**Hand-over note: customer visit, engraver for hire**

The customer hires out engraving machines to gift shops, trophy makers and event stands. They want a benchtop three-axis rotary engraver with a built-in vice, for name plates and small gifts in laminate, brass and aluminium. Hirers are untrained, and units travel by van most weeks. With similar firms we expect 500 a year.

**Work**
- Engraved field at least 200 x 70 mm.
- Plates up to 125 mm wide and 8 mm thick, other work up to 10 kg, clamped with 500 N by hand.
- Depth stays even on bowed plates and is set in steps of 0.05 mm or finer.
- Smallest step in the plane 0.02 mm; travel at least 20 mm/s.
- Spindle at least 15,000 rpm. It takes the customer's cutters, 4.36 mm (11/64 inch) shank, and they are changed with the plate still clamped.

**Hire use**
- One person lifts it: 25 kg at most.
- Stands on a 550 x 550 mm counter, leads aside, under a shelf at 330 mm.
- Hirers will drive it into things. It must stop without damage.
- One press at the front takes power off the motors, whatever the software does.
- Wear is taken up, or worn parts are changed, with hand tools at the depot.
- Housing IP40.

**Connections**
- 230 V earthed, 90 W at most, through the customer's standard C13 leads.
- USB, and the 25-pin parallel port of older counter computers.

**Cost**
Works cost no more than €1,900, tooling included.

**Our means**
The usual ones for a maker of small machines: milling, turning, grinding, sheet metal, welding and printing in house or nearby. Outside we have foundries of every kind, plastics and rubber moulders, extruders, stampers, forgers, platers, heat treaters, board assemblers and the bearing and drive trade.

## Design

## What the hirer will do to it

I assume 10 N of cutting force, to be tested. The harder cases are a head driven into a clamp and 10 kg of work hung on the front of a light machine. The X and Y motor drivers are set to halt a move at about 100 N, well below what the drives can push, and I size the structure for that.

## Which part moves

| Question | Rejected | Chosen |
|---|---|---|
| Work or head | Moving table: 10 kg of work plus the vice and the table itself, about 12 kg to accelerate | Head moves, about 6 kg; work stays still |
| X and Y drive | Toothed belt, 20 teeth of 2 mm: 40 mm a turn, 0.1 mm a half step | Ball screw, 5 mm lead: 5/400 = 0.0125 mm |
| Depth | Z drive alone: needs stiff, level guides and flat plates | Sprung spindle, with a nose riding on the plate |
| Spindle motor | In line above the spindle: blocks the cutter's way out | Beside it, with a belt |
| Vice | One fixed jaw: from 25 to 125 mm plates the centre shifts 50 mm | Two jaws on a right- and left-hand screw |

The head hangs on an arm that comes out of a slot in the housing. The X guides, the Y bushings and the boards stay behind the slot, away from most of the chips. Two legs raise the tray that carries the drives. Its underside is at 100 mm and the jigs' tops are at 84 mm, so the rear jaw can open beneath it.

The vice's middle is 61 mm ahead of the front feet. On four feet, work of 10 kg would tip with 6 N m; the machine, about 20 kg acting some 70 mm behind those feet with the arm out, would hold with 14 N m. Tightening with 2 N m on the crank handle alone, 17 mm off the screw's axis, pushes down with 118 N, 211 mm ahead of them, and would add 25 N m, which tips it. So a fifth foot stands under the vice, 109 mm ahead of the front ones. That leaves the line from it to a front foot to tip over: the push acts 89 mm outside this line, 11 N m, and the machine's weight, with the head at the right, some 80 mm inside it, 16 N m. Pulled up, the same 118 N acts 418 mm ahead of the rear feet: 49 N m against the machine's 27, so without heavy work the front lifts. A handle that folds away, to leave the last pull to the wheel's rim, must be worked out before release.

## Guides that reach over the plate

The carriage runs on two 16 mm shafts in X. Two more 16 mm shafts carry the arm in Y. With the arm out, the spindle is 146 mm ahead of the middle of the front bushings, and the rear ones are 63 mm behind those. Taking all 3.2 kg at the spindle, and leaving out the arm's own stiffness, the Y shafts sag 31 × 146² × 209 / (3 × 205,000 × 6,430) = 0.035 mm. With 12 mm shafts it would be 0.11 mm, over two of the brief's depth steps.

The X shafts are worse. The front one takes about 90 N over a 335 mm span: 90 × 335³ / (48 × 205,000 × 3,217) = 0.11 mm if its ends are taken as free. The spindle lies further forward and moves more. This settles the riding nose.

## Force on each axis

| Axis | Needs | Has |
|---|---|---|
| X | 5.9 kg at 1 m/s², 10 N friction, 10 N cutting: 26 N | 220 N; 27 mm/s is 324 rpm |
| Y | 3.2 kg likewise: 23 N | 220 N, same drive |
| Z | Full spring with lifter friction: about 40 N | 70 N; 2 mm lead, self-locking |
| Spindle | 10 N at 0.5 mm radius: 0.005 N m | 0.010 N m after losses |

At full reach the head's weight puts about 50 N on each front Y bushing. A 100 N sideways push at the spindle adds about 170 N, leaving out twist. The usual rating is near 770 N. Each ball screw has a preloaded pair of angular contact bearings at its motor end. Rubber buffers stand 2 mm beyond the X and Y travel.

## Even depth and quick cutters

The spindle holder hangs on a lifter and can float up 4 mm against a spring of 2.3 N/mm. As set, the spring presses with 4 × 2.3 = 9 N, and the holder's own 0.5 kg adds 5 N. Screwing the pressure knob down four turns makes the spindle rigid. The nose's ring has a 0.625 mm pitch and 25 divisions, 0.025 mm each.

The spindle is hollow, so the cutter goes in from the top. The 20 W motor turns at 5,700 rpm; pulleys of 48 and 16 mm give 17,100 rpm. The motor doesn't move in Z. The small pulley's groove is 20 mm wide instead, and slides past the belt.

## Clamping by hand

At 500 N an M10 x 1.5 screw with two nuts takes about 1 N m. The jigs grip some 38 mm above the rails, so the jaws tilt and drag; I allow 2 N m. On the 48 mm handwheel that is a pair of 42 N forces. Gibs take up the wear.

Wound open against its end stop, the vice takes the full 2 N m through one nut: 4 × 500 = 2,000 N. The front jaw then presses on the end plate 12 mm above the screw, which is 24 N m across 33 mm of steel. At 3 mm thick that would be 485 MPa and bend it; the plate is 6 mm thick and takes 121 MPa, about half the yield of S235.

## What each piece is made of

| Pieces | Material, process | What it asks of the shape |
|---|---|---|
| Base, tray, carriage, head | A356, sand cast, milled | Draft, stock on seats; base and tray have clamping holes |
| Cover, port lid, belt cover, motor casing | ABS, injection moulded | 0.6 to 1° draft on the main walls, even walls |
| Arm, vice bed | 6063 extrusions | One section along the length |
| Jaws | 6061 extrusion, milled | Outline from the die, dovetail milled |
| Drive housings, nut and Z brackets, arm plate, spindle holder, lifter | 6061, milled | Few set-ups, cutter-sized corners |
| Spindle shaft | 42CrMo4, turned, hardened, ground | Short journals |
| Spindle sleeve, nose | 303 stainless, turned | Threads and seats on one axis |
| Vice screw, pressure knob | Free-cutting steel, turned | Room for threading |
| Jaw nuts, depth ring, cutter knob; gibs | C360 brass, turned; sawn strip | Simple to replace |
| Chassis, mains guard, display stand | Galvanised sheet, laser cut, folded | Plain bends |
| Jigs | Phenolic laminate, long ones aluminium; milled | Flat, stepped |

At €1,900 and 500 a year, a die-casting tool for a 500 mm tray doesn't pay, but sand patterns do. The cover's many wells and openings justify a mould: €40,000, assumed, over 2,500 covers is €16 each.

The main bought parts are the ball screws, shafts, bushings, bearings, motors, 24 V supply, mains inlet, keypad and display.

## Power, stop and moving leads

The controller board and the supply sit on a steel shelf over the axes. The stop key drops a relay in the drives' 24 V rail without the processor. An earthed steel box encloses the mains inlet's terminals. Flat cables roll under the carriage at 17 mm radius. The head's cable ends at a junction board on the arm, where its motors and sensor unplug.

## Building and servicing

1. The vice is built on its screw and bolted to the base; the tray goes on the legs.
2. The X drive is pinned down. The front shaft is the datum; the rear supports are tightened with the carriage run to each end.
3. The Y drive follows, then the finished head with its shafts, then the arm.
4. Last come the shelf, slot blinds and cover. Four screws free the cover, and a hole in the shelf lets oil reach both ball screws.

## Check against the brief

| Target | Verdict |
|---|---|
| Field 200 x 70 mm | To be checked: of 225 x 80, the finger strips may take 25 x 10 |
| Plate 125 mm wide | Met: 136 between jigs |
| Plate 8 mm thick | Met: 1.9 mm under the raised cutter, less the plate's bow |
| 10 kg work | Met on tipping, if centred over the vice, where it stands within the five feet; with a hand pushing the crank down, 11 against 16 N m; pulled up, 49 against 53, but with light work the front lifts until the handle folds away |
| 500 N clamping | To be tested; up to 2 N m by hand |
| Even depth | To be tested on bowed plates |
| Depth step 0.05 mm | Met: 0.025 |
| Step 0.02 mm | Met: 0.0125 |
| 20 mm/s | Met: 27 |
| 15,000 rpm | Met: 17,100 by ratio |
| 4.36 mm cutters, plate clamped | Met in the open; missed under a 330 mm shelf that reaches over the head, as the cutter needs about 360 mm to come out; is the customer's deeper than 300 mm? With the arm out, the cutter stands 337 mm ahead of the machine's back |
| 25 kg | Met: about 20, to be weighed |
| 550 x 550 x 330 mm | Met: 500 x 462 x 295, crank included |
| Stops without damage | To be tested; drivers set to halt near 100 N |
| Travels by van | Not shown: without power nothing locks the carriage and the arm, and ball screws can run back; a transport lock must be added, then tried on the road |
| One-press stop | To be tested: the stop key drops the relay, but the board's circuit is still to be drawn |
| Wear serviced by hand | Missed in part: ball bushings and the lifter's bush are bonded, and spindle bearings, the X screw's end bearing and the Z shafts pressed, so the carriage, spindle holder, lifter, spindle, X screw or Z bracket is changed whole; the depot would have to stock all six complete, which the customer has yet to be asked |
| IP40 | Missed: ports, mains inlet, the seam under the cover, the slot blinds' edges and the arm's sides and underside leave gaps over 1 mm; the ports, inlet and seam need seals, whose sections are still to be worked out, the slot blinds lips and the arm a blind of its own, both of which have yet to find room. Plugs close the tray's two left clamping holes, 6.6 mm wide, and the cover's side notch is moulded shut |
| 230 V, 90 W | To be tested: the 77 W supply must be 86% efficient |
| C13 lead, USB, parallel | Met for the lead; the board has places for both data sockets, its circuit is still to be drawn |
| €1,900 | Not costed yet, and release waits for it; sand casting, one drive design for X and Y, and no encoders or brakes serve it |

Weak spots, all still open:
- With the spindle set rigid, depth follows the sag of the shafts. Thicker X shafts have to be sized for it.
- The arm closes to 9 mm from the slot's end and the head to 3 mm from the tray, so fingers can be caught. Pressure-sensitive strips there must drop the drives' relay; the travel beyond 200 x 70 mm must make room.
- Long jigs overhang the 68 mm jaws by 86 mm at each end, and rock under heavy cuts there. They need a rest under each end.
- The axes run open loop, so a stalled job must be homed again; the software must refuse to go on until it is.
- Where the loose side stop clamps is still open; its place must be drawn.

The model that follows doesn't have the finger strips, the seals, the lips, the arm's blind, the transport lock, the folding handle, the jigs' rests or the thicker X shafts yet. Next:

1. Fit the finger strips, and test them and the fifth foot; release waits for both.
2. Work out the seals, the lips and the arm's blind, also before release.
3. Ask about the shelf and the depot's stock, before release as well.
4. By then, draw the lock, handle, rests and side stop's place, size the X shafts and cost the machine.

design.py (build123d, millimetres) builds the pieces and their assembly, and ends with product, the parts list, where each made piece names the folder of its shop programs. Its other words: bodies: what moves as one, the first standing still; joins: how the copies of a body hold; joints: a tree, each at 0 in the pose drawn; stops: copies that meet at the end of a range; couples: gears, screws, belts and cables; springs: their two ends; cables: drawn only; order: each copy with the way it comes from, and how far; show: about six seconds of the product at work; beside: lies by the product; slings: cloth or cord fast to two bodies; carries: the load of its use; yearly: how many are made in a year; spec: the ratings, loads, sizes and flows of such a product; drives: what moves each axis; tools: tool points with their payload; unit: two parts of one bought reducer or screw. Part 1 of 5:

FILE: design.py
import functools
import math
from typing import NamedTuple

from build123d import *


# ---------------------------------------------------------------- axes
X_TRAVEL, Y_TRAVEL, Z_TRAVEL = 225, 80, 15
OVERRUN, Z_OVERRUN = 2, 0.5  # free way from each end of the travel to its buffer
VICE_X, VICE_Y = -47.5, -80  # the middle of the field
SPINDLE_X, SPINDLE_Y = VICE_X - X_TRAVEL / 2, VICE_Y + Y_TRAVEL / 2  # at home
BALL_LEAD, Z_LEAD, VICE_PITCH = 5, 2, 1.5

# ---------------------------------------------------------------- housing
DEPTH = 214
MID_Y = DEPTH / 2
FOOT_H, FOOT_D = 8, 30
FEET = [(-178, -19), (83, -19), (-208, 188), (203, 188), (VICE_X, -128)]  # the fifth, under the vice, keeps a hand on the crank from tipping the machine
BASE_WALL, TRAY_WALL, CAST_DRAFT, BASE_STOCK = 8, 6, 1.5, 3
LEG_TOP, LEG_FRONT, LEG_REAR = 88, 28, 204
LEFT_LEG, RIGHT_LEG = (-221, -195), (100, 219)
SLAB_HALF, SLAB_FRONT, SLAB_EDGE, SLAB_MIDDLE = 147, -34, 35, 29
LOBE_INNER, ARCH_Y, TONGUE_ROOT, TONGUE_HALF, TONGUE_FRONT = 85, -8, 30, 25, -166
BAY_Y, BAY_HALF, BAY_MOUTH = 122, 45, 125
TONGUE_BOSS, TONGUE_BOSS_AT, TONGUE_BOSS_TOP = 15, (VICE_X + 27, VICE_Y), 30
BASE_EARS, EAR_D, EAR_TOP = [(VICE_X + x, 168) for x in (-80, 80)], 22, 18  # the casting is bolted down by these and the tongue's boss for milling
TONGUE_ROOF = 18
LEG_BOLTS = [(x, MID_Y + y) for x in (-208, 205) for y in (-29, 29)]
LEG_DOWELS, DOWEL_SLOT = [(-208, MID_Y), (205, MID_Y)], (6.02, 3, 8)  # the right one stands in a slot: width, way, depth

TRAY_HALF, TRAY_LIP, TRAY_CORNER = 250, 3, 14
TRAY_BOTTOM, TRAY_FLOOR, TRAY_WIDEST, TRAY_TOP = 100, 104, 148, 153
TRAY_CURVE = [(27, TRAY_BOTTOM), (9, 124), (0, TRAY_WIDEST)]  # inset, height
FLUTE_Z, PLINTH_Y, TRAY_NOTCHES_X, TRAY_NOTCH_H = (108, 139), (29, 188), [(-170, -146), (178, 202)], 2
PAD_Z, BOLT_SEAT_Z, POST_Z = 111, 106, 146.5
POSTS = [(x, MID_Y + y) for x in (-230, 230) for y in (-45, 45)]
TRAY_CLAMPS = [(x, MID_Y + y) for x in (-181, 140) for y in (-62, 62)]  # the casting is bolted down through these for milling

COVER_HALF, COVER_BOTTOM, COVER_TOP, COVER_WALL = 243, 154, 242, 3
COVER_CORNER, COVER_EDGE, MOULD_DRAFT = 9, 5, 1
GROOVE_R, GROOVE_DEPTH = 3.5, 1.2
GROOVES_X = [(k - 5.5) * 38.5 for k in range(12)]
GROOVES_Y = [MID_Y + k * 36.5 for k in range(-2, 3)]
FRONT_GROOVE_Z, SIDE_GROOVE_Z, FRONT_GROOVE_IN, SIDE_GROOVE_IN = 214, 167, 20, 9
SLOT_HALF, SLOT_TOP, SLOT_CORNER, SLOT_RIM = 214, 200, 8, 4
CONSOLE_X = (66, 205)
CONSOLE_ARC = [(3, 240), (62, 277), (125, 295.5)]  # y, z
CONSOLE_STEP, CONSOLE_BLEND = (144, 275), 5
VENTS_X, VENTS_Y, VENT_W = [84 + 17 * k for k in range(7)], (154, 200), 3
WELLS = [(x, MID_Y + y) for x in (-226, 226) for y in (-73, 73)]
WELL_SLEEVE, WELL_SLEEVE_PRESS, WELL_FLANGE = 5.5, 0.15, (9, 0.5)  # a flanged steel sleeve in each well's floor takes its screw's preload off the plastic
NOTCH_X, NOTCH_Y = -221, (80, 128)
PORT_X, PORT_Y, RECESS_FLOOR = (-186, -26), 155, 217
LID_STUDS_X, LID_STUDS_Y, LID_GAP = (-168, -42), (158.3, 160.8), 0.7  # the studs stand just behind the port lid's front wall
LID_BARB, LID_BARB_Y, LID_BARB_H = 0.65, (178, 188), 1.5  # one on each end of the lid snaps into a window of the cover
KEYPAD_X, KEYPAD_Y, KEYPAD_T = (74, 196), (29, 120), 0.5
KEYS = [(86 + 19.5 * k, y) for k in range(4) for y in (52.5, 69)]
ARROWS = [(161, 62), (185, 62), (173, 51), (173, 73)]
WINDOW_X, WINDOW_Y = (95, 173), (89.5, 102.5)

# ---------------------------------------------------------------- X and Y guides and drives
SHAFT_D, BUSH_D, BUSH_L, BUFFER = 16, 28, 37, 3  # ball bushing LM16UU
BLOCK_L, BLOCK_W, BLOCK_H, BLOCK_AXIS = 100, 35, 36, 19  # the carriage's four bosses
LOCATOR, LOCATOR_SEAT = (4, 10), 6  # locating pins, and how deep they are pressed
CARRIAGE_X, PLATE_Z, PLATE_T, PLATE_HALF = -94, 143, 6, 63
PLATE_TOP = PLATE_Z + PLATE_T
X_SHAFT_Z, Y_SHAFT_Z = PLATE_Z - BLOCK_AXIS, PLATE_TOP + BLOCK_AXIS
X_SHAFTS_Y, X_SHAFT_L = (MID_Y - 60, MID_Y + 60), 370
Y_SHAFTS_X, Y_SHAFT_L, Y_BLOCK_Y, SEAT_DEPTH, SHAFT_THREAD = (-41, 41), 200, 57, 5, (6, 13)
SUPPORT_T, SUPPORT_HALF, SUPPORT_SCREW, SUPPORT_PIN = 18, 20, (13, 14.5), (4.5, 14.5)
SUPPORT_FACES = (CARRIAGE_X - BLOCK_L / 2 - OVERRUN - BUFFER, CARRIAGE_X + BLOCK_L / 2 + X_TRAVEL + OVERRUN + BUFFER)
# A drive is laid out along u, from the motor's face toward the screw.
DRIVE_H, DRIVE_HALF, DRIVE_RIB, MOTOR_WALL = 22, 21, 10, 4
BEARING_WALL, CAP_T, BEARING_TOP, SPACER = (31, 47), 2, 14, (8.1, 12, 3)
CAP_SCREWS, BEARING_SHIM = [(v, w) for v in (-14, 14) for w in (-7, 7)], (16, 22, 0.5)  # the shim is picked so that the cap clamps the outer rings
DRIVE_SCREWS, DRIVE_PINS = [(u, v) for u in (12, 24) for v in (-15.5, 15.5)], (8, 40)
NEMA17, NEMA14, PILOT_D = 31, 26, 22  # screw squares and pilot of NEMA 17 and NEMA 14 faces
BALL_SCREW_D, NUT_D, NUT_U, NUT_FLANGE, NUT_SCREWS = 12, 24, (54, 89), 8, (-16, 16)
BRACKET_U, BRACKET_SCREWS, LEAD_NOTCH = (65, 81), (-15.5, 15.5), (14, 7)
SENSOR_U, SENSOR_V, SENSOR_SCREW, SENSOR_W, SENSOR_H, SENSOR_SHIM_T = NUT_U[0], (-19, 4), -15, 8, 7.4, 1.5  # the ball nut passes 1.1 over the sensor
END_BEARING_U, END_BLOCK_T, END_BLOCK_SCREWS, END_BLOCK_PINS, END_JOURNAL = 324, 12, (-17, 17), (-10, 10), 10
Y_SCREW_END = NUT_U[1] + Y_TRAVEL + 2 * OVERRUN
X_MOTOR_FACE, X_SEAT_Z, Y_MOTOR_FACE = -176, 105, 170
X_SCREW_Z, Y_SCREW_Z = X_SEAT_Z + DRIVE_H, PLATE_TOP + DRIVE_H
END_BLOCK_X = X_MOTOR_FACE + END_BEARING_U - 1

# ---------------------------------------------------------------- arm and slot screen
ARM_Z, ARM_HALF, ARM_ROOF, ARM_WALL = (156, 196), (72, 66), 193, 3.5
ARM_FRONT, ARM_PLATE_T, ARM_END_T = -8, 10, 12
ARM_END_Y = Y_BLOCK_Y + BLOCK_L / 2 + Y_TRAVEL + OVERRUN + BUFFER
ARM_L = ARM_END_Y + ARM_END_T - ARM_FRONT
ARM_BOLTS, ARM_PINS = [(x, z) for x in (-26, 26) for z in (163, 187)], [(x, 173) for x in (-22, 22)]
ARM_CABLE, CABLE_HOLE, ROOF_SLOT, ROOF_SCREW = (10, 184), 12, (100, 132), 11  # the plugs of the head's leads pass the hole and the slot
GUARD_TUBE, GUARD_SPIGOT = (14, 18, 88), 16  # over the Y screw, from the arm plate to the ball nut; its shoulder bears on the plate
MASK_Y, MASK_T, MASK_HALF, MASK_TOP, MASK_SCREW = 6.3, 1.2, 86, 204, (80, 16)
ROLLER_X, ROLLER_Y, ROLLER_D = 228, 15.3, 16
SCREEN_L, SCREEN_T, SCREEN_LAP, SCREEN_BOTTOM = 340, 0.25, 6, 152  # a full roll is 19 across, and clears the cover by 1.6

# ---------------------------------------------------------------- head: x and y from the spindle's axis, z from the bench
HEAD_R, HEAD_LEFT, MOTOR_X = 29, 5, 119
HEAD_BOTTOM, HEAD_STEP, BAND_Z, HEAD_TOP = 137, 158, 183, 201
RIB_X, RIB_FACE, RIBS_X, SLANT_X = (19, 91), 27.5, (31, 45, 59, 73), (69, 87)
HEAD_BACK = ARM_FRONT - SPINDLE_Y
HEAD_FLANGE_X, HEAD_FLANGE_Y, RIM_NOTCH_ANGLE, RIM_NOTCH = -2, 28.5, 38, (5, 4)
ARM_IN_HEAD = CARRIAGE_X - SPINDLE_X
POCKET_HALF, POCKET_END, DECK_Z, MOTOR_SEAT_Z, TUB_WALL = 24, 83, (184, 194), 189, 3
MOTOR_D, MOTOR_BOTTOM, MOTOR_SCREWS = 45, 103, (-12.5, 12.5)
Z_SHAFTS, Z_SHAFT_D, Z_SHAFT_L, Z_BUSH_D, Z_BUSH_L = [(27, -14.5), (27, 14.5)], 8, 80, 15, 24  # ball bushing LM8UU
KNOB_X, Z_SCREW_X = 28, 62
HOLDER_TOP, TONGUE_Z, TONGUE_END, HOLDER_SEAM, HOLDER_PAD = 182, 134, 36.7, 18.2, (24.5, 9, 163)
SLEEVE_SCREW_Z, PAD_HOLE_Z = 169.5, 178
Z_SENSOR_AT, Z_SENSOR_Z, Z_SENSOR_PITCH, SENSOR_LEAD, TARGET = (13, -17), (HOLDER_TOP + 1.5, HOLDER_TOP + 21.5), 0.5, (45, -18.5), (8, 10)
LIFTER_ROD_X, LIFTER_ROD_L, LIFTER_BUSH, LIFTER_PLAY, LIFTER_BOSS, Z_BUFFER = 45, 50, (6, 12, 19), 0.02, 15, 2  # PTFE-lined plain linear bearing of the LM6 size
LIFTER_Z, LIFTER_W, FLOAT, SPRING_SEAT_Z, Z_NUT_SCREWS = (170, 178), 9, 4, 144, (-8, 8)
SPRING_D, SPRING_WIRE, SPRING_FREE, SPRING_FITTED, SPRING_COILS = 4.8, 0.7, 26, 22, 15  # 2.3 N a mm
LEDGE_X, LEDGE_Z, RISER_X, SHELF_Z, SHELF_END, BRACKET_FRONT = 21.4, (111.8, 117.8), (37.3, 43.8), (144, 150), 80, -22
LIFTER_BUSH_Z = SHELF_Z[1] + Z_BUFFER + Z_OVERRUN + Z_TRAVEL
LIFTER_TOP = LIFTER_BUSH_Z + LIFTER_BUSH[2]
BUFFER_SEAT_Z = LIFTER_TOP + Z_OVERRUN + Z_BUFFER
BRACKET_BOLTS, BRACKET_NOTCH = [(40.5, 141), (62, 147)], (67, 17.6)  # x, z; the corner of the cables' notch
CASING_X, CASING_HALF, CASING_BOTTOM, CASING_WALL = (18.6, 84), 26.5, 109, 2
CASING_SCREWS, BRIDGE_HALF, BRIDGE_Z = (-7, 7), 11, 123
BELT_COVER_R, BELT_COVER_SEAM, BELT_COVER_TOP, DOME_H, BELT_COVER_WALL = 28.5, 207, 216, 5, 2
BELT_COVER_SCREWS, KEY_GROOVE, SEAM = [(56, 0), (13, 17.5)], (3.5, 211.5), (0.6, 0.4)  # the groove lets a key reach the cutter's screw and the pulley's notches
CAP_ANGLE, TAB_ANGLE, TAB_R = 205, 20, (16, 34)
BELT_Z, CORD_D, SPINDLE_PITCH_D, MOTOR_PITCH_D = 197, 2, 16, 48  # the small pulley is 8 cords across
SLEEVE_D, SLEEVE_BOTTOM, RING_THREAD, RING_PITCH = 20, 112, 19, 0.625
SPINDLE_D, CUTTER_D, SPINDLE_TOP, NOSE_TIP = 8, 4.36, 220.5, 93  # 11/64 inch cutter shank
RING_Z, RING_SCALE_Z, RING_D, RING_TICKS, NOSE_THREAD = (102, 126), (110, 120), 22, 25, 18
PULLEY_TOP, PULLEY_SCREW_Z, MOTOR_PULLEY_SCREW_Z = 216.5, 189, 203.5
CUTTER_KNOB_D, CUTTER_KNOB_TOP, CUTTER_SCREW_Z, PRESSURE_KNOB_TOP = 13, 227, 224.7, 239
FINGER_FLAT, FINGER_FACE, FINGER_T, FINGER_SCREWS, FINGER_SCREW_Z, THUMB_Z = 9, 15, 3, (-2.75, 2.75), 133, 123
FINGER_SCREW_L = 8  # the tips end in the sleeve's wall, clear of the spindle

# ---------------------------------------------------------------- vice: x and y from its middle, z from the bench
BED_Z, BED_HALF, BED_FOOT, RAIL_HALF, CHANNEL_HALF, CHANNEL_Z = (24, 45), 104, 19, 21, 8, 27
DOVETAIL, RAIL_LAND, GIB_T = 60, 0.7, 4
BED_BOLTS = [(x, y) for x in (-13.5, 13.5) for y in (-65, 70)]
VICE_SCREW_Z, VICE_SCREW_D, VICE_THREAD_END, JOURNAL_D = 35, 10, 96, 8
JAW_HALF, JAW_Y, JAW_Z, JAW_NUT_Y, JAW_NUT_D, JAW_NUT_TOP = 34, (1, 36), (38.3, 78), 18.5, 15, 58
JAW_TRAVEL = BED_HALF - JAW_Y[1]
GIB_SCREWS_Y, GIB_SCREW_Z, GIB_SEAT = (6.5, 30.5), 41.6, 22.2
PINS_X, PIN_Y, PIN_D = (-28.5, 28.5), 17.5, 5
JIG_L, LONG_JIG_L, JIG_W, LONG_JIG_W, JIG_T, JIG_STEPS = 150, 240, 44, 42, 6, ((2.5, 1.2), (9, 1.5))
TICK_PITCH, TICK_W, TICK_DEPTH = 5, 1, 0.2
JIG_NOTCH, JIG_NEST, PEG_HOLES, PEG_D, MIDDLE_HOLE = 7, (28, 3, 0.3), [(57, -9), (70, 12)], 2.5, (0, -3.5)
END_PLATE_T, END_PLATE_TOP, END_PLATE_SCREWS, COLLAR_L = 6, 49, [(-13.5, 31), (13.5, 31)], 6
WHEEL_D, WHEEL_T, HUB_L, CRANK_R, CRANK_ANGLE, HANDLE_D, HANDLE_L = 48, 17, 8, 17, 250, 13.5, 30
STOP_L, STOP_W, STOP_H, STOP_WALL, STOP_BLOCK = 58, 18, 10, 1.5, (18, 22)
STOP_SCREWS_Y = (8, 53)

# ---------------------------------------------------------------- electrics
SHELF_HALF, CHASSIS_Z, CHASSIS_T, CHASSIS_Y = 236, 211.5, 2, (7, 206)
CHASSIS_TOP = CHASSIS_Z + CHASSIS_T
BOARD_AT, BOARD_SIZE, BOARD_T, STANDOFF_L = (-171, 50.5), (160, 100), 1.6, 8
BOARD_HOLES = [(5, 5), (5, 95), (122, 95), (155, 5), (155, 95)]
USB_X, PARALLEL_X = 105, 50  # sockets on the rear edge, from the board's corner
PARALLEL_LUGS = [(PARALLEL_X + x, BOARD_SIZE[1] - 9.1) for x in (-23.55, 23.55)]  # D-sub, 25 pins
LEFT_PLUGS = {"X sensor": 16, "X motor": 30, "Y motor": 47, "Y sensor": 61}
RIGHT_PLUGS = {"Head": 43.5, "Supply": 80}
FRONT_PLUGS = {"Display": 60, "Keypad": 110}
# The head's three leads plug into a junction board on the arm's roof.
JUNCTION_AT, JUNCTION_SIZE, JUNCTION_HOLES, JUNCTION_SPACER = (-31, 148), (62, 26), [(4, 13), (58, 13)], 3
JUNCTION_PLUGS, JUNCTION_LOOM = {"Z motor": 19, "Z sensor": 31, "Spindle": 41.5}, (31, 20)
BOARD_LOOM, LOOM_KEY = (BOARD_SIZE[0] - 6, RIGHT_PLUGS["Head"]), (8.385, 0.53, 1.5)  # Micro-MaTch, 12 ways: its key's hole along and across the socket, and its size
SUPPLY_AT, SUPPLY_SIZE, SUPPLY_SCREWS = (85, 104), (99, 97, 30), [(20, 45), (75, 45)]
INLET_X, INLET_Z, INLET_CUT, INLET_SCREWS = -203, 178, (47, 27.5), (-20, 20)  # IEC 60320 C14
DISPLAY_HOLES, DISPLAY_FEET = [(x, y) for x in (-54, 54) for y in (-14.5, 14.5)], (-45, 45)
LOOM_HOLES, LOOM_SLOT, OIL_HOLE = [(226, 94), (-197, 62)], (12, 26), (30, MID_Y)  # the oil hole is over the X screw, and the arm's slot passes under it
# The mains' terminals are shut in an earthed box under the chassis; a sheathed cable goes on over the chassis, in screwed clips.
GUARD_X, GUARD_Y, GUARD_T, GUARD_FLANGE, GUARD_SCREWS = (-232, -174), (160, 203.8), 1, ((-223, -191), 147), [(-218, 152), (-196, 152)]
MAINS_D, MAINS_HOLE, MAINS_X, MAINS_Y, P_CLIP_SCREW, P_CLIP_T = 6.2, (-207, 171), (-211, 58), 30, 8.5, 2
MAINS_CLIPS = [(MAINS_X[0], 95, 0), (-130, MAINS_Y, -90), (10, MAINS_Y, -90), (MAINS_X[1], 140, 180)]  # x, y and the way to the screw
INLET_EARTH, CHASSIS_EARTH, TRAY_EARTH = (-212, 193), (-195, 116), (-195, 164)
# Flat cables, 1 thick, roll under the carriage, from a clip on the tray's floor to one on the carriage; the head's goes on in a second loop beside the arm.
FLAT_T, Y_LOOM, HEAD_LOOM, Y_LOOM_CLIP, HEAD_LOOM_CLIP = 1, (-18, 75.5), (66, 139.5), -37, 44  # the floor's clips: x, y; the carriage's: x from its middle
Y_LOOP_X, EAR_Y, ROOF_CLIP_Y, Y_MOTOR_CLIP, LOOM_BRACKET_T, LOOM_BRACKET_SCREWS = 81, 96, 176, (-35, 160), 3, (46, 57)
CLIP_L, CLIP_W, CLIP_H, CLIP_BASE, CLIP_SCREWS = 22, 18, 5, 2, (-6.5, 6.5)
CLIP_AXIS = CLIP_BASE + 0.6

UP, DOWN, LEFT, RIGHT, FRONT, BACK = (0, 0, 1), (0, 0, -1), (-1, 0, 0), (1, 0, 0), (0, -1, 0), (0, 1, 0)
PITCH = {2: 0.4, 2.5: 0.45, 3: 0.5, 4: 0.7, 5: 0.8, 6: 1, 8: 1.25, 10: 1.5}
CLEAR = {2: 2.4, 2.5: 2.9, 3: 3.4, 4: 4.5, 5: 5.5, 6: 6.6, 8: 9}
SINK = {3: 6.8, 4: 9, 6: 13.5}  # ISO 10642 heads
DRILL_POINT, PRESS, BOND = 140, 0.03, 0.03  # a pin's seat is under size; a linear bearing's is over size, for retaining compound
ADD, CUT, KEEP = Mode.ADD, Mode.SUBTRACT, Mode.INTERSECT


# ================================================================ features
class Holes(NamedTuple):
    """A pattern of holes. kind: drill, flat (flat-bottomed), tap, ream, bore or sink (a lead-in alone); at: their mouths; way: into the piece."""
    kind: str
    d: float
    depth: float
    way: tuple
    at: list
    through: bool = False
    sink: float = 0  # 90 degree countersink or lead-in
    recess: tuple = ()  # counterbore: diameter, depth
    fine: float = 0  # a thread's pitch, if it isn't the coarse one

    @property
    def pitch(self):
        return self.fine or PITCH.get(self.d, 0)


def tan(degrees):
    return math.tan(math.radians(degrees))


def at_height(points, z):
    return [(x, y, z) for x, y in points]


def square(side, x=0, y=0):
    return [(x + a * side / 2, y + b * side / 2) for a in (-1, 1) for b in (-1, 1)]


def outline(points, plane=Plane.XY, r=0):
    """A closed polygon, its corners rounded by r."""
    with BuildSketch(plane) as sketch:
        with BuildLine():
            Polyline(*points, close=True)
        make_face()
        if r:
            fillet(sketch.vertices(), r)
    return sketch.sketch


def rectangle(x0, x1, y0, y1, plane=Plane.XY, r=0):
    with BuildSketch(plane) as sketch:
        with Locations(((x0 + x1) / 2, (y0 + y1) / 2)):
            RectangleRounded(abs(x1 - x0), abs(y1 - y0), r) if r else Rectangle(abs(x1 - x0), abs(y1 - y0))
    return sketch.sketch


def discs(points, d, plane=Plane.XY):
    with BuildSketch(plane) as sketch:
        with Locations(*points):
            Circle(d / 2)
    return sketch.sketch


def stadium(x0, x1, r, z):
    with BuildSketch(Plane.XY.offset(z)) as sketch:
        with Locations(((x0 + x1) / 2, 0)):
            SlotCenterToCenter(x1 - x0, 2 * r)
    return sketch.sketch


def block(x0, x1, y0, y1, z0, z1, r=0, draft=0, mode=ADD):
    """A rectangle at z0, extruded to z1; it narrows by the draft."""
    face = rectangle(x0, x1, y0, y1, Plane.XY.offset(z0), r).faces()[0]
    return extrude(face if z1 > z0 else -face, abs(z1 - z0), taper=draft, mode=mode)


def bosses(points, d, z0, z1, draft=0, mode=ADD):
    """Upright rounds of diameter d at z0, to z1; they narrow by the draft."""
    way, length = UP if z1 > z0 else DOWN, abs(z1 - z0)
    planes = [Plane((x, y, z0), z_dir=way) for x, y in points]
    add([Solid.make_cone(d / 2, d / 2 - length * tan(draft), length, p) if draft else Solid.make_cylinder(d / 2, length, p) for p in planes], mode=mode)


def across_y(sketch, y0, y1, mode=ADD):
    """A sketch on Plane.XZ, extruded from y0 to y1."""
    return extrude(Pos(0, y0, 0) * sketch, y1 - y0, dir=BACK, mode=mode)


def across_x(sketch, x0, x1, mode=ADD):
    """A sketch on Plane.YZ, extruded from x0 to x1."""
    return extrude(Pos(x0, 0, 0) * sketch, x1 - x0, dir=RIGHT, mode=mode)


def turned(profile, mode=ADD):
    """A profile of (diameter, z), revolved about z."""
    return revolve(outline([(d / 2, z) for d, z in profile], Plane.XZ), Axis.Z, mode=mode)


def spun(profile, at, way):
    """A solid of revolution: (radius, distance along way from the point at)."""
    plane = Plane(at, z_dir=way)
    face = Face(Wire.make_polygon([plane.from_local_coords((r, 0, s)) for r, s in profile]))
    return Solid.revolve(face, 360, Axis(at, way))


def drill(*patterns):
    """Cuts patterns of holes. Threads are plain at the major diameter; a blind one has three pitches of core hole under it."""
    for h in patterns:
        r, point = h.d / 2, tan(90 - DRILL_POINT / 2)
        mouth = [(h.sink / 2, 0), (r, h.sink / 2 - r)] if h.sink else [(r, 0)]
        if h.recess:
            mouth = [(h.recess[0] / 2, 0), (h.recess[0] / 2, h.recess[1]), (r, h.recess[1])]
        if h.through or h.kind in ("flat", "bore"):
            end = [(r, h.depth), (0, h.depth)]
        elif h.kind == "drill":
            end = [(r, h.depth), (0, h.depth + r * point)]
        else:
            core, more = (round(h.d - h.pitch, 2) / 2, 3 * h.pitch) if h.kind == "tap" else (round(h.d - 0.2, 1) / 2, 1)
            end = [(r, h.depth), (core, h.depth), (core, h.depth + more), (0, h.depth + more + core * point)]
        add([spun([(0, 0), *mouth, *end], at, h.way) for at in h.at], mode=CUT)


def grooves(paths):
    """Cuts round-ended grooves along paths."""
    add([Solid.sweep(Face(Wire.make_circle(GROOVE_R, Plane(path @ 0, z_dir=path % 0))), path) for path in paths], mode=CUT)
    add([Solid.make_sphere(GROOVE_R - 0.05, Plane(path @ t, z_dir=path % t)) for path in paths for t in (0, 1)], mode=CUT)


def bent_path(points, r):
    with BuildLine() as line:
        FilletPolyline(*points, radius=r)
    return line.wire()


def folded(points, t, r, start, end, plane=Plane.YZ):
    """Sheet of thickness t on the left of a line in a plane, folded with the inner radius r, from start to end along the plane's normal."""
    points = [Vector(*p) for p in points]
    ways = [(b - a).normalized() for a, b in zip(points, points[1:])]
    lefts = [Vector(-w.Y, w.X) for w in ways]
    shifts = [lefts[0], *((a + b) / (1 + a.dot(b)) for a, b in zip(lefts, lefts[1:])), lefts[-1]]
    others = [p + s * t for p, s in zip(points, shifts)]
    with BuildSketch(plane.offset(start)) as section:
        with BuildLine():
            Polyline(*points, *others[::-1], close=True)
        make_face()
        for k, (a, b) in enumerate(zip(ways, ways[1:]), 1):
            inside, outside = (others[k], points[k]) if a.cross(b).Z > 0 else (points[k], others[k])
            for corner, radius in ((inside, r), (outside, r + t)):
                fillet(section.vertices().sort_by_distance(corner)[0], radius)
    extrude(section.sketch, end - start, dir=plane.z_dir)


def polar(r, degrees, x=0, y=0):
    return x + r * math.cos(math.radians(degrees)), y + r * math.sin(math.radians(degrees))


def tangent(x0, r0, x1, r1):
    """The ends of the line that touches two circles on the x axis from behind."""
    angle = 90 + math.degrees(math.asin((r1 - r0) / (x1 - x0)))
    return polar(r0, angle, x0), polar(r1, angle, x1)


def pin_seats(way, at):
    """Locating pins are pressed into these."""
    return Holes("ream", LOCATOR[0] - PRESS, LOCATOR_SEAT, way, at, sink=LOCATOR[0] + 0.6)


def pin_holes(way, at, through=0):
    """Locating pins slip into these. through: the wall's thickness, if they pass it."""
    return Holes("ream", LOCATOR[0] + 0.02, through or LOCATOR[1] - LOCATOR_SEAT + 0.5, way, at, bool(through), LOCATOR[0] + 0.8)


def circle_through(points):
    """Centre and radius of the arc through three points."""
    arc = Edge.make_three_point_arc(*points)
    return arc.arc_center.X, arc.arc_center.Y, arc.radius


# ================================================================ base
BASE_BED_BOLTS = [(VICE_X + x, VICE_Y + y) for x, y in BED_BOLTS]
BED_SEAT = (VICE_X - BED_FOOT - 0.2, VICE_X + BED_FOOT + 0.2, TONGUE_FRONT - 20, VICE_Y + BED_HALF + 9)
BASE_CLAMPS = {
    "ears": Holes("drill", CLEAR[6], EAR_TOP - FOOT_H, DOWN, at_height(BASE_EARS, EAR_TOP), True),
    "boss": Holes("tap", 6, TONGUE_BOSS_TOP - FOOT_H, DOWN, at_height([TONGUE_BOSS_AT], TONGUE_BOSS_TOP), True),
}
BASE_HOLES = {
    "feet": Holes("tap", 6, 12, UP, at_height(FEET[:4], FOOT_H)),
    "fifth foot": Holes("tap", 6, BED_Z[0] - FOOT_H, UP, at_height(FEET[4:], FOOT_H), True),
    "bed": Holes("drill", CLEAR[5], BED_Z[0] - FOOT_H, UP, at_height(BASE_BED_BOLTS, FOOT_H), True, recess=(10, TONGUE_ROOF + 2 - FOOT_H)),
    "tray": Holes("tap", 8, 19, DOWN, at_height(LEG_BOLTS, LEG_TOP)),
    "dowels": Holes("ream", 6 - PRESS, 9, DOWN, at_height(LEG_DOWELS, LEG_TOP), sink=7),
}


def slab_plan(inset, z):
    """Two lobes for the front feet, the vice's tongue between two arches, and a bay at the back."""
    half = [(TONGUE_HALF, TONGUE_FRONT, 7), (TONGUE_ROOT, ARCH_Y, 30), (LOBE_INNER, ARCH_Y, 16), (LOBE_INNER, SLAB_FRONT, 9),
            (SLAB_HALF, SLAB_FRONT, 14), (SLAB_HALF, LEG_FRONT + 6, 8), (SLAB_HALF + 18, LEG_FRONT + 6, 7),
            (SLAB_HALF + 18, LEG_REAR - 2, 7), (BAY_MOUTH, LEG_REAR - 2, 14), (BAY_HALF, BAY_Y, 30)]
    corners = [(VICE_X + x, y, r) for x, y, r in half] + [(VICE_X - x, y, r) for x, y, r in half[::-1]]
    with BuildSketch(Plane.XY.offset(z)) as plan:
        add(outline([c[:2] for c in corners]))
        for x, y, r in corners:
            fillet(plan.vertices().sort_by_distance((x, y, 0))[0], r)
        if inset:
            offset(amount=-inset)
    return plan.sketch


def dished(drop):
    """All that lies above the slab's hollow top."""
    reach = SLAB_HALF + 30
    edge = SLAB_MIDDLE + (SLAB_EDGE - SLAB_MIDDLE) * (reach / SLAB_HALF) ** 2 - drop
    with BuildSketch(Plane.XZ) as section:
        with BuildLine():
            ThreePointArc((VICE_X - reach, edge), (VICE_X, SLAB_MIDDLE - drop), (VICE_X + reach, edge))
            Polyline((VICE_X + reach, edge), (VICE_X + reach, LEG_TOP), (VICE_X - reach, LEG_TOP), (VICE_X - reach, edge))
        make_face()
    across_y(section.sketch, TONGUE_FRONT - 5, LEG_REAR + 5, CUT)


def base_outside():
    """The casting filled solid, with stock on the legs."""
    low = FOOT_H
    with BuildPart() as part:
        extrude(slab_plan(0, low), SLAB_EDGE - 1, taper=CAST_DRAFT)
        dished(0)
        fillet(part.faces().filter_by(GeomType.CYLINDER).sort_by(SortBy.AREA)[-1].edges(), 4)
        bosses([TONGUE_BOSS_AT], TONGUE_BOSS, low, TONGUE_BOSS_TOP, CAST_DRAFT)
        bosses(BASE_EARS, EAR_D, low, EAR_TOP, CAST_DRAFT)
        for x0, x1 in (LEFT_LEG, RIGHT_LEG):
            block(x0, x1, LEG_FRONT, LEG_REAR, low, LEG_TOP + BASE_STOCK, 7, 1)
    return part.part


def base_hollow():
    """The room under the slab and in the right leg."""
    (x0, x1), low, wall = RIGHT_LEG, FOOT_H, BASE_WALL
    with BuildPart() as leg:
        block(x0 + wall, x1 - wall, LEG_FRONT + wall, LEG_REAR - wall, low, LEG_TOP - wall, 6, CAST_DRAFT)
        fillet(leg.edges().group_by(Axis.Z)[-1], 3)
        block(FEET[3][0] - 10, x1 + 20, FEET[3][1] - 10, LEG_REAR + 20, low, LEG_TOP, 8, -CAST_DRAFT, CUT)
        block(LEG_BOLTS[-1][0] - 12, x1 + 20, LEG_BOLTS[0][1] - 12, LEG_BOLTS[1][1] + 12, LEG_TOP, LEG_TOP - 29, 8, 3, CUT)
    with BuildPart() as part:
        extrude(slab_plan(wall, low), SLAB_EDGE, taper=CAST_DRAFT)
        dished(wall)
        block(VICE_X - 34, VICE_X + 34, TONGUE_FRONT, BED_SEAT[3] + 10, SLAB_EDGE, TONGUE_ROOF, 6, 10, CUT)
        block(LEFT_LEG[0] - 9, LEFT_LEG[1] + 1, 0, DEPTH, 0, LEG_TOP, draft=-CAST_DRAFT, mode=CUT)
        block(x0 - 1, x1, 0, DEPTH, 0, LEG_TOP, draft=-CAST_DRAFT, mode=CUT)
        for side, (x, y) in zip((-1, 1), FEET[:2]):  # pads for the front feet, in the lobes' outer corners
            block(x - 12 * side, x + 30 * side, y - 30, y + 12, SLAB_EDGE, 0, 8, 3, CUT)
        block(VICE_X - 34, VICE_X + 34, FEET[4][1] - 12, FEET[4][1] + 12, SLAB_EDGE, 0, 8, 3, CUT)  # a web across the tongue for the fifth foot
        add(leg.part)
    return part.part


def make_base():
    with BuildPart() as part:
        add(base_outside())
        add(base_hollow(), mode=CUT)
        block(-TRAY_HALF, TRAY_HALF, TONGUE_FRONT - 5, DEPTH, FOOT_H, LEG_TOP, mode=KEEP)
        block(*BED_SEAT, BED_Z[0], SLAB_EDGE, 8.5, mode=CUT)
        drill(*BASE_CLAMPS.values(), *BASE_HOLES.values())
    return part.part


# ================================================================ tray
SUPPORT_BOLTS = [(x + side * SUPPORT_SCREW[0], y + v * SUPPORT_SCREW[1]) for x, side in zip(SUPPORT_FACES, (-1, 1)) for y in X_SHAFTS_Y for v in (-1, 1)]
END_BLOCK_BOLTS = [(END_BLOCK_X + END_BLOCK_T / 2, MID_Y + v) for v in END_BLOCK_SCREWS]
# The front shaft is the datum: its supports are pinned. The rear ones are tightened with the carriage beside them.
SUPPORT_PINS = [(x + side * SUPPORT_PIN[0], X_SHAFTS_Y[0] + side * SUPPORT_PIN[1]) for x, side in zip(SUPPORT_FACES, (-1, 1))]
DRIVE_BOSS_Z = 96
TRAY_CLAMP_HOLES = Holes("drill", CLEAR[6], TRAY_FLOOR - TRAY_BOTTOM, UP, at_height(TRAY_CLAMPS, TRAY_BOTTOM), True)
TRAY_HOLES = {
    "legs": Holes("drill", CLEAR[8], BOLT_SEAT_Z + 3 - LEG_TOP, UP, at_height(LEG_BOLTS, LEG_TOP), True),
    "dowel": Holes("ream", DOWEL_SLOT[0], DOWEL_SLOT[2], UP, at_height(LEG_DOWELS[:1], LEG_TOP), sink=DOWEL_SLOT[0] + 1),
    "left supports, end block": Holes("tap", 5, PAD_Z - TRAY_BOTTOM, DOWN, at_height(SUPPORT_BOLTS[:4] + END_BLOCK_BOLTS, PAD_Z), True),
    "right supports": Holes("tap", 5, PAD_Z - TRAY_BOTTOM, DOWN, at_height(SUPPORT_BOLTS[4:], PAD_Z)),
    "drive": Holes("tap", 4, X_SEAT_Z - DRIVE_BOSS_Z, DOWN, [(X_MOTOR_FACE + u, MID_Y + v, X_SEAT_Z) for u, v in DRIVE_SCREWS], True),
    "support pins": pin_seats(DOWN, at_height(SUPPORT_PINS, PAD_Z)),
    "drive pins": pin_holes(DOWN, [(X_MOTOR_FACE + u, MID_Y, X_SEAT_Z) for u in DRIVE_PINS]),
    "end block pins": pin_seats(DOWN, [(END_BLOCK_X + END_BLOCK_T / 2, MID_Y + v, PAD_Z) for v in END_BLOCK_PINS]),
    "clips": Holes("tap", 3, TRAY_FLOOR - TRAY_BOTTOM, DOWN, [(x + s, y, TRAY_FLOOR) for x, y in (Y_LOOM, HEAD_LOOM) for s in CLIP_SCREWS], True),
    "sensor": Holes("tap", 3, X_SEAT_Z - TRAY_BOTTOM, DOWN, [(X_MOTOR_FACE + SENSOR_U, MID_Y + SENSOR_SCREW, X_SEAT_Z)], True),
    "posts": Holes("tap", 4, 10, DOWN, at_height(POSTS, POST_Z)),
    "earth": Holes("tap", 4, PAD_Z - TRAY_BOTTOM, DOWN, at_height([TRAY_EARTH], PAD_Z), True),
}
TRAY_ARC = circle_through(TRAY_CURVE)


def tray_inset(z, wall=0):
    """How far the tray's curved side lies inside its widest line."""
    return TRAY_ARC[0] - math.sqrt((TRAY_ARC[2] - wall) ** 2 - (z - TRAY_ARC[1]) ** 2)


def tray_section(inset, z, r):
    return rectangle(inset - TRAY_HALF, TRAY_HALF - inset, inset - TRAY_LIP, DEPTH + TRAY_LIP - inset, Plane.XY.offset(z), r)


def bowl(z0, z1, wall=0):
    return [tray_section(tray_inset(z, wall), z, TRAY_CORNER - wall) for z in (z0 + (z1 - z0) * k / 4 for k in range(5))]


def tray_pads():
    """The machined pads inside the tray: x0, x1, y0, y1, top."""
    pads = [(*sorted((x - side, x + side * (SUPPORT_T + 1))), y - SUPPORT_HALF, y + SUPPORT_HALF, PAD_Z) for x, side in zip(SUPPORT_FACES, (-1, 1)) for y in X_SHAFTS_Y]
    pads.append((END_BLOCK_X - 2, END_BLOCK_X + END_BLOCK_T + 2, MID_Y - 24, MID_Y + 24, PAD_Z))
    pads.append((X_MOTOR_FACE - 2, X_MOTOR_FACE + BRACKET_U[0], MID_Y - 23, MID_Y + 23, X_SEAT_Z))
    return pads


def tray_hollow(stock=0):
    """The room inside the tray, with stock on the pads and posts."""
    with BuildPart() as part:
        loft(bowl(TRAY_FLOOR, TRAY_TOP + 1, TRAY_WALL))
        for x0, x1, y0, y1, top in tray_pads():
            block(x0 - 1, x1 + 1, y0 - 1, y1 + 1, TRAY_BOTTOM, top + stock, 4, 4, CUT)
        bosses(POSTS, 19, TRAY_BOTTOM, POST_Z + stock, 3, CUT)
        bosses(LEG_BOLTS, 18, TRAY_BOTTOM, BOLT_SEAT_Z + stock, 4, CUT)
        bosses([TRAY_EARTH], 14, TRAY_BOTTOM, PAD_Z + stock, 4, CUT)
    return part.part


def tray_outside(stock=0):
    """The tray filled solid, with stock on the plinths."""
    flute = lambda z: tray_inset(z, GROOVE_DEPTH - GROOVE_R)
    heights, foot, (x0, x1) = (FLUTE_Z[0], sum(FLUTE_Z) / 2, FLUTE_Z[1]), LEG_TOP - stock, RIGHT_LEG
    paths = [[(x, MID_Y + side * (MID_Y + TRAY_LIP - flute(z)), z) for z in heights] for x in GROOVES_X for side in (-1, 1)]
    paths += [[(side * (TRAY_HALF - flute(z)), y, z) for z in heights] for y in GROOVES_Y for side in (-1, 1)]
    with BuildPart() as plinths:
        for left, right in (LEFT_LEG, RIGHT_LEG):
            block(left + 1, right - 1, *PLINTH_Y, TRAY_BOTTOM + 2, foot, 6, CAST_DRAFT)
        block(x0 + 8, x1 - 27, PLINTH_Y[0] + 7, PLINTH_Y[1] - 7, foot, TRAY_BOTTOM + 2, 6, 3, CUT)
        block(X_MOTOR_FACE + 2, X_MOTOR_FACE + BEARING_WALL[1], MID_Y - 23, MID_Y + 23, TRAY_BOTTOM + 2, DRIVE_BOSS_Z, 5, 5)
    with BuildPart() as part:
        loft(bowl(TRAY_BOTTOM, TRAY_WIDEST))
        extrude(tray_section(0, TRAY_WIDEST, TRAY_CORNER), TRAY_TOP - TRAY_WIDEST, taper=3)
        fillet(part.edges().group_by(Axis.Z)[-1], 2.5)
        grooves([Wire([Edge.make_three_point_arc(*p)]) for p in paths])
        for notch in TRAY_NOTCHES_X:
            block(*notch, 0, PLINTH_Y[0] - 1, TRAY_BOTTOM - 1, TRAY_BOTTOM + TRAY_NOTCH_H, 1, 3, CUT)
        add(plinths.part)
    return part.part


def make_tray():
    with BuildPart() as part:
        add(tray_outside())
        add(tray_hollow(), mode=CUT)
        drill(TRAY_CLAMP_HOLES, *TRAY_HOLES.values())
        (x, y), (width, way, depth) = LEG_DOWELS[1], DOWEL_SLOT
        extrude(Pos(0, y) * stadium(x - way / 2, x + way / 2, width / 2, LEG_TOP), depth, mode=CUT)
        extrude(Pos(0, y) * stadium(x - way / 2, x + way / 2, width / 2 + 0.5, LEG_TOP), 0.6, taper=45, mode=CUT)
    return part.part


# ================================================================ cover and console
CONSOLE = circle_through(CONSOLE_ARC)
WELL_FLOOR = CHASSIS_TOP + COVER_WALL
PORTS = [(BOARD_AT[0] + USB_X, 9), (BOARD_AT[0] + PARALLEL_X, 29)]  # middle and half width


def lean(z):
    return (z - COVER_BOTTOM) * tan(MOULD_DRAFT)


def console_z(y, below=0):
    return CONSOLE[1] + math.sqrt((CONSOLE[2] - below) ** 2 - (y - CONSOLE[0]) ** 2)


def console_body(wall):
    rear, low = DEPTH - lean(COVER_TOP) - 1, COVER_TOP - 14
    front = CONSOLE_ARC[0][0]
    with BuildSketch(Plane.YZ) as side:
        with BuildLine():
            ThreePointArc(*CONSOLE_ARC)
            Polyline(CONSOLE_ARC[2], CONSOLE_STEP, (rear - 1, CONSOLE_STEP[1]), (rear, low), (front - 0.3, low), CONSOLE_ARC[0])
        make_face()
        fillet(side.vertices().filter_by(lambda v: v.Y > low + 1), 8)
        if wall:
            offset(amount=-wall)
    with BuildPart() as part:
        across_x(side.sketch, *CONSOLE_X)
        x0, x1, slope = CONSOLE_X[0] + wall, CONSOLE_X[1] - wall, 80 * tan(3)
        across_y(outline([(x0, low - 1), (x1, low - 1), (x1 - slope, low + 79), (x0 + slope, low + 79)], Plane.XZ), -1, DEPTH + 1, KEEP)
        ends = part.faces().filter_by(lambda f: abs(f.normal_at().X) > 0.9)
        fillet([e for f in ends for e in f.edges() if e.center().Z > low + wall + 1], COVER_EDGE - wall)
    return part.part


@functools.cache
def cover_body(wall=0):
    """The cover filled solid; with wall, the room inside it."""
    with BuildPart() as part:
        block(wall - COVER_HALF, COVER_HALF - wall, wall, DEPTH - wall, COVER_BOTTOM, COVER_TOP - wall, COVER_CORNER - wall, MOULD_DRAFT)
        fillet(part.edges().group_by(Axis.Z)[-1], COVER_EDGE - wall)
        add(console_body(wall))
        feet = [e for e in part.edges().filter_by(Axis.Y) if CONSOLE_X[0] < e.center().X < CONSOLE_X[1] and abs(e.center().Z - COVER_TOP + wall) < 0.01]
        fillet(feet, CONSOLE_BLEND + wall)
        block(-COVER_HALF - 20, NOTCH_X + wall, NOTCH_Y[0] - wall, NOTCH_Y[1] + wall, COVER_TOP + 1, RECESS_FLOOR - wall, 3 + wall, 3, CUT)
        block(PORT_X[0] - wall, PORT_X[1] + wall, PORT_Y - wall, DEPTH + 20, COVER_TOP + 1, RECESS_FLOOR - wall, 3 + wall, MOULD_DRAFT, CUT)
    return part.part


def console_skin(plan, low, high, mode=ADD):
    """What lies over the plan between two heights above the console's curved face."""
    with BuildSketch(Plane.YZ) as ring:
        with Locations(CONSOLE[:2]):
            Circle(CONSOLE[2] + high)
            Circle(CONSOLE[2] + low, mode=CUT)
    with BuildPart() as skin:
        across_x(ring.sketch, *CONSOLE_X)
        extrude(Pos(0, 0, COVER_TOP) * plan, 60, dir=UP, mode=KEEP)
    add(skin.part, mode=mode)


def cover_grooves():
    out = GROOVE_R - GROOVE_DEPTH
    wall, top, bend = (lambda z: lean(z) - out), COVER_TOP + out, COVER_EDGE + out
    paths = []
    for x in GROOVES_X:
        start = (x, wall(FRONT_GROOVE_Z), FRONT_GROOVE_Z)
        if CONSOLE_X[0] < x < CONSOLE_X[1]:
            paths.append(bent_path([start, (x, wall(top - 3.5), top - 3.5), (x, FRONT_GROOVE_IN, console_z(FRONT_GROOVE_IN, -out))], bend))
        else:
            paths.append(bent_path([start, (x, wall(top), top), (x, FRONT_GROOVE_IN, top)], bend))
    for side in (-1, 1):
        for y in GROOVES_Y:
            point = lambda inset, z: (side * (COVER_HALF - inset), y, z)
            if side < 0 and NOTCH_Y[0] < y < NOTCH_Y[1]:
                paths.append(Wire([Edge.make_line(point(wall(SIDE_GROOVE_Z), SIDE_GROOVE_Z), point(wall(RECESS_FLOOR + 4), RECESS_FLOOR + 4))]))
            else:
                paths.append(bent_path([point(wall(SIDE_GROOVE_Z), SIDE_GROOVE_Z), point(wall(top), top), point(SIDE_GROOVE_IN, top)], bend))
    return paths


@functools.cache
def cover_outside():
    """The filled cover with all that the mould's cavity forms."""
    with BuildPart() as part:
        add(cover_body())
        grooves(cover_grooves())
        console_skin(rectangle(KEYPAD_X[0] - 0.3, KEYPAD_X[1] + 0.3, KEYPAD_Y[0] - 0.3, KEYPAD_Y[1] + 0.3, r=6.3), -KEYPAD_T, 2, CUT)
        bosses(WELLS, 8.6, COVER_TOP + 1, WELL_FLOOR, MOULD_DRAFT, CUT)
        for x in LID_STUDS_X:
            block(x - 5, x + 5, *LID_STUDS_Y, RECESS_FLOOR, RECESS_FLOOR + 4, 0.8, MOULD_DRAFT)
    return part.part


def arch(half, top, r, x=0):
    """An opening that runs out at the cover's rim; its sides have draft."""
    low = COVER_BOTTOM - 2 * r - 5
    more = (top - low) * tan(MOULD_DRAFT)
    return outline([(x - half - more, low), (x + half + more, low), (x + half, top), (x - half, top)], Plane.XZ, r)


def slot_rim():
    return arch(SLOT_HALF + SLOT_RIM, SLOT_TOP + SLOT_RIM, SLOT_CORNER + SLOT_RIM)


def make_cover():
    with BuildPart() as room:
        add(cover_body(COVER_WALL))
        bosses(WELLS, 13.6, COVER_TOP, CHASSIS_TOP + WELL_FLANGE[1], MOULD_DRAFT, CUT)
    with BuildPart() as rim:
        across_y(slot_rim(), -1, COVER_WALL)
        across_x(outline([(0.8, COVER_BOTTOM), (0.8 + lean(COVER_TOP), COVER_TOP), (9, COVER_TOP), (9, COVER_BOTTOM)], Plane.YZ), -COVER_HALF, COVER_HALF, CUT)
    with BuildPart() as part:
        add(cover_outside())
        add(room.part, mode=CUT)
        add(rim.part, mode=CUT)
        across_y(arch(SLOT_HALF, SLOT_TOP, SLOT_CORNER), -1, 8, CUT)
        across_y(arch(27, INLET_Z + 25, 3, INLET_X), DEPTH - 8, DEPTH + 1, CUT)  # mains inlet
        for x, half in PORTS:
            block(x - half, x + half, PORT_Y - 6, PORT_Y + 4, CHASSIS_Z, 236, draft=MOULD_DRAFT, mode=CUT)
        for x, side in zip(PORT_X, (-1, 1)):  # windows for the port lid's barbs
            block(x - 1.5 * side, x + (COVER_WALL + 2) * side, LID_BARB_Y[0] - 1, LID_BARB_Y[1] + 1, CHASSIS_Z, RECESS_FLOOR + LID_BARB_H, draft=MOULD_DRAFT, mode=CUT)
        block(*WINDOW_X, *WINDOW_Y, COVER_TOP + 30, COVER_TOP + 56, 1.5, MOULD_DRAFT, CUT)
        block(118, 150, 34, 38, COVER_TOP + 10, COVER_TOP + 28, draft=MOULD_DRAFT, mode=CUT)  # the keypad's tail
        for x in VENTS_X:
            block(x - VENT_W / 2, x + VENT_W / 2, *VENTS_Y, CONSOLE_STEP[1] - 4, CONSOLE_STEP[1] + 1, 1.2, MOULD_DRAFT, CUT)
        bosses(WELLS, WELL_SLEEVE, CHASSIS_Z, WELL_FLOOR + 1, mode=CUT)
    return part.part

def port_lid_body(wall=0):
    with BuildPart() as part:
        block(PORT_X[0] + LID_GAP + wall, PORT_X[1] - LID_GAP - wall, PORT_Y + LID_GAP + wall, DEPTH - lean(RECESS_FLOOR) - wall,
              RECESS_FLOOR, COVER_TOP - wall, 4 - wall, 0.6)
        fillet(part.edges().group_by(Axis.Z)[-1].sort_by(Axis.Y)[-1], 1 if not wall else 0.5)
        if not wall:  # the draft of the cover's recess leads the barbs in, and their sloping backs let go
            for x, side in zip(PORT_X, (-1, 1)):
                section = [(-1, 0), (LID_BARB, 0), (LID_BARB, LID_BARB_H - LID_BARB), (-0.1, LID_BARB_H + 0.1), (-1, LID_BARB_H + 0.1)]
                across_y(outline([(x + side * (out - LID_GAP), RECESS_FLOOR + z) for out, z in section], Plane.XZ), *LID_BARB_Y)
    return part.part


def make_port_lid():
    with BuildPart() as part:
        add(port_lid_body())
        add(port_lid_body(2), mode=CUT)
        for x, half in PORTS:
            block(x - half - 1, x + half + 1, PORT_Y - 5, DEPTH + 5, RECESS_FLOOR - 1, 237, draft=2, mode=CUT)
    return part.part


def make_keypad():
    with BuildSketch() as film:
        add(rectangle(*KEYPAD_X, *KEYPAD_Y, r=6))
        add(rectangle(*WINDOW_X, *WINDOW_Y, r=1.5), mode=CUT)
    with BuildSketch() as keys:
        with Locations(*KEYS):
            RectangleRounded(15.5, 12.5, 3)
        with Locations(*ARROWS):
            Ellipse(6.3, 5.7)
    with BuildPart() as part:
        console_skin(film.sketch, -KEYPAD_T, 0)
        console_skin(keys.sketch, -KEYPAD_T / 2, 0.7)
    return part.part


# ================================================================ X and Y guides
SUPPORT_FOOT, SUPPORT_TOP = X_SHAFT_Z - PAD_Z, 15
SUPPORT_HOLES = {
    "shaft": Holes("ream", SHAFT_D + 0.02, SUPPORT_T, RIGHT, [(0, 0, 0)], True, sink=SHAFT_D + 1),
    "bolts": Holes("drill", CLEAR[5], 8, DOWN, [(SUPPORT_SCREW[0], v * SUPPORT_SCREW[1], 8 - SUPPORT_FOOT) for v in (-1, 1)], True),
    "pin": pin_holes(UP, [(*SUPPORT_PIN, -SUPPORT_FOOT)], 8),
    "set screw": Holes("tap", 5, SUPPORT_TOP - 5, DOWN, [(SUPPORT_SCREW[0], 0, SUPPORT_TOP)], True),
}


def make_shaft_support():
    with BuildPart() as part:
        block(0, SUPPORT_T, -SUPPORT_HALF, SUPPORT_HALF, -SUPPORT_FOOT, 8 - SUPPORT_FOOT)
        block(0, SUPPORT_T, -10, 10, -SUPPORT_FOOT, SUPPORT_TOP)
        drill(*SUPPORT_HOLES.values())
    return part.part


X_BRACKET_SCREWS = [(X_MOTOR_FACE + sum(BRACKET_U) / 2 - CARRIAGE_X, MID_Y + v) for v in BRACKET_SCREWS]
Y_DRIVE_SCREWS, Y_DRIVE_PINS = [(v, Y_MOTOR_FACE - u, PLATE_TOP) for u, v in DRIVE_SCREWS], [(0, Y_MOTOR_FACE - u, PLATE_TOP) for u in DRIVE_PINS]
Y_BLOCK_ENDS, BUSH_SEAT, BUSH_MOUTH = (Y_BLOCK_Y - BLOCK_L / 2, Y_BLOCK_Y + BLOCK_L / 2), BUSH_D + BOND, BUSH_D + 3
CARRIAGE_HOLES = {
    "x bushings": Holes("bore", BUSH_SEAT, BLOCK_L, RIGHT, [(-BLOCK_L / 2, y, X_SHAFT_Z) for y in X_SHAFTS_Y], True, BUSH_MOUTH),
    "x far mouths": Holes("sink", BUSH_SEAT, 2, LEFT, [(BLOCK_L / 2, y, X_SHAFT_Z) for y in X_SHAFTS_Y], True, BUSH_MOUTH),
    "y bushings": Holes("bore", BUSH_SEAT, BLOCK_L, BACK, [(x, Y_BLOCK_ENDS[0], Y_SHAFT_Z) for x in Y_SHAFTS_X], True, BUSH_MOUTH),
    "y far mouths": Holes("sink", BUSH_SEAT, 2, FRONT, [(x, Y_BLOCK_ENDS[1], Y_SHAFT_Z) for x in Y_SHAFTS_X], True, BUSH_MOUTH),
    "x nut": Holes("drill", 5, PLATE_T, DOWN, at_height(X_BRACKET_SCREWS, PLATE_TOP), True, recess=(9, 2.5)),  # the bracket floats until its screws are tight
    "y drive, rear": Holes("tap", 4, 7.5, DOWN, Y_DRIVE_SCREWS[:2]),
    "y drive, front": Holes("tap", 4, PLATE_T, DOWN, Y_DRIVE_SCREWS[2:], True),
    "rear pin": pin_holes(DOWN, Y_DRIVE_PINS[:1]),
    "front pin": pin_holes(DOWN, Y_DRIVE_PINS[1:], PLATE_T),
    "sensor": Holes("tap", 3, PLATE_T, DOWN, [(SENSOR_SCREW, Y_MOTOR_FACE - SENSOR_U, PLATE_TOP)], True),
    "mask": Holes("tap", 3, PLATE_T, DOWN, [(s * MASK_SCREW[0], MASK_SCREW[1], PLATE_TOP) for s in (-1, 1)], True),
    "y loom clip": Holes("tap", 3, 5.5, UP, [(Y_LOOM_CLIP + s, Y_LOOM[1], PLATE_Z) for s in CLIP_SCREWS]),
    "head loom clip": Holes("tap", 3, PLATE_T, UP, [(HEAD_LOOM_CLIP + s, HEAD_LOOM[1], PLATE_Z) for s in CLIP_SCREWS], True),
    "motor clip": Holes("tap", 3, 5.5, DOWN, [(Y_MOTOR_CLIP[0], Y_MOTOR_CLIP[1] + s, PLATE_TOP) for s in CLIP_SCREWS]),
    "ear clip": Holes("tap", 3, PLATE_T, DOWN, [(Y_LOOP_X, EAR_Y + s, PLATE_TOP) for s in CLIP_SCREWS], True),
}
X_BLOCKS = [(-BLOCK_L / 2, BLOCK_L / 2, y - BLOCK_W / 2, y + BLOCK_W / 2) for y in X_SHAFTS_Y]
Y_BLOCKS = [(x - BLOCK_W / 2, x + BLOCK_W / 2, *Y_BLOCK_ENDS) for x in Y_SHAFTS_X]
BLOCK_R = 2


def carriage_plan(z):
    """Two ears in front for the mask, and one on the right for the head's loom."""
    front, out, reach = Y_BLOCK_ENDS[0] - 1, Y_LOOP_X + CLIP_W / 2 + 1, CLIP_L / 2 + 1
    half = [(MASK_HALF, front), (MASK_HALF, 24), (PLATE_HALF, 24), (PLATE_HALF, X_SHAFTS_Y[1] + 23)]
    ear = [(PLATE_HALF, EAR_Y - reach), (out, EAR_Y - reach), (out, EAR_Y + reach), (PLATE_HALF, EAR_Y + reach)]
    return outline(half[:3] + ear + half[3:] + [(-x, y) for x, y in half[::-1]], Plane.XY.offset(z), 4)


def carriage_casting(stock=0):
    """A plate with two bosses under it for the X bushings and two on it for the Y bushings; stock on both of its faces."""
    with BuildPart() as part:
        plan = carriage_plan(PLATE_Z - stock).face()
        extrude(plan if plan.normal_at().Z > 0 else -plan, PLATE_T + 2 * stock, taper=CAST_DRAFT)
        for plans, root, way in ((X_BLOCKS, PLATE_Z, -1), (Y_BLOCKS, PLATE_TOP, 1)):
            for sides in plans:
                block(*sides, root, root + way * BLOCK_H, BLOCK_R, CAST_DRAFT)
    return part.part


def make_carriage():
    """One casting: each pair of bores is cut in one set-up, so that the shafts' spacing is the mill's."""
    with BuildPart() as part:
        add(carriage_casting())
        drill(*CARRIAGE_HOLES.values())
    return part.part


# ================================================================ X and Y drives, along x from the motor's face
DRIVER_WAYS = [(v, w) for v, w in square(NEMA17) if w < 0]  # a straight driver reaches the motor's lower screws through these
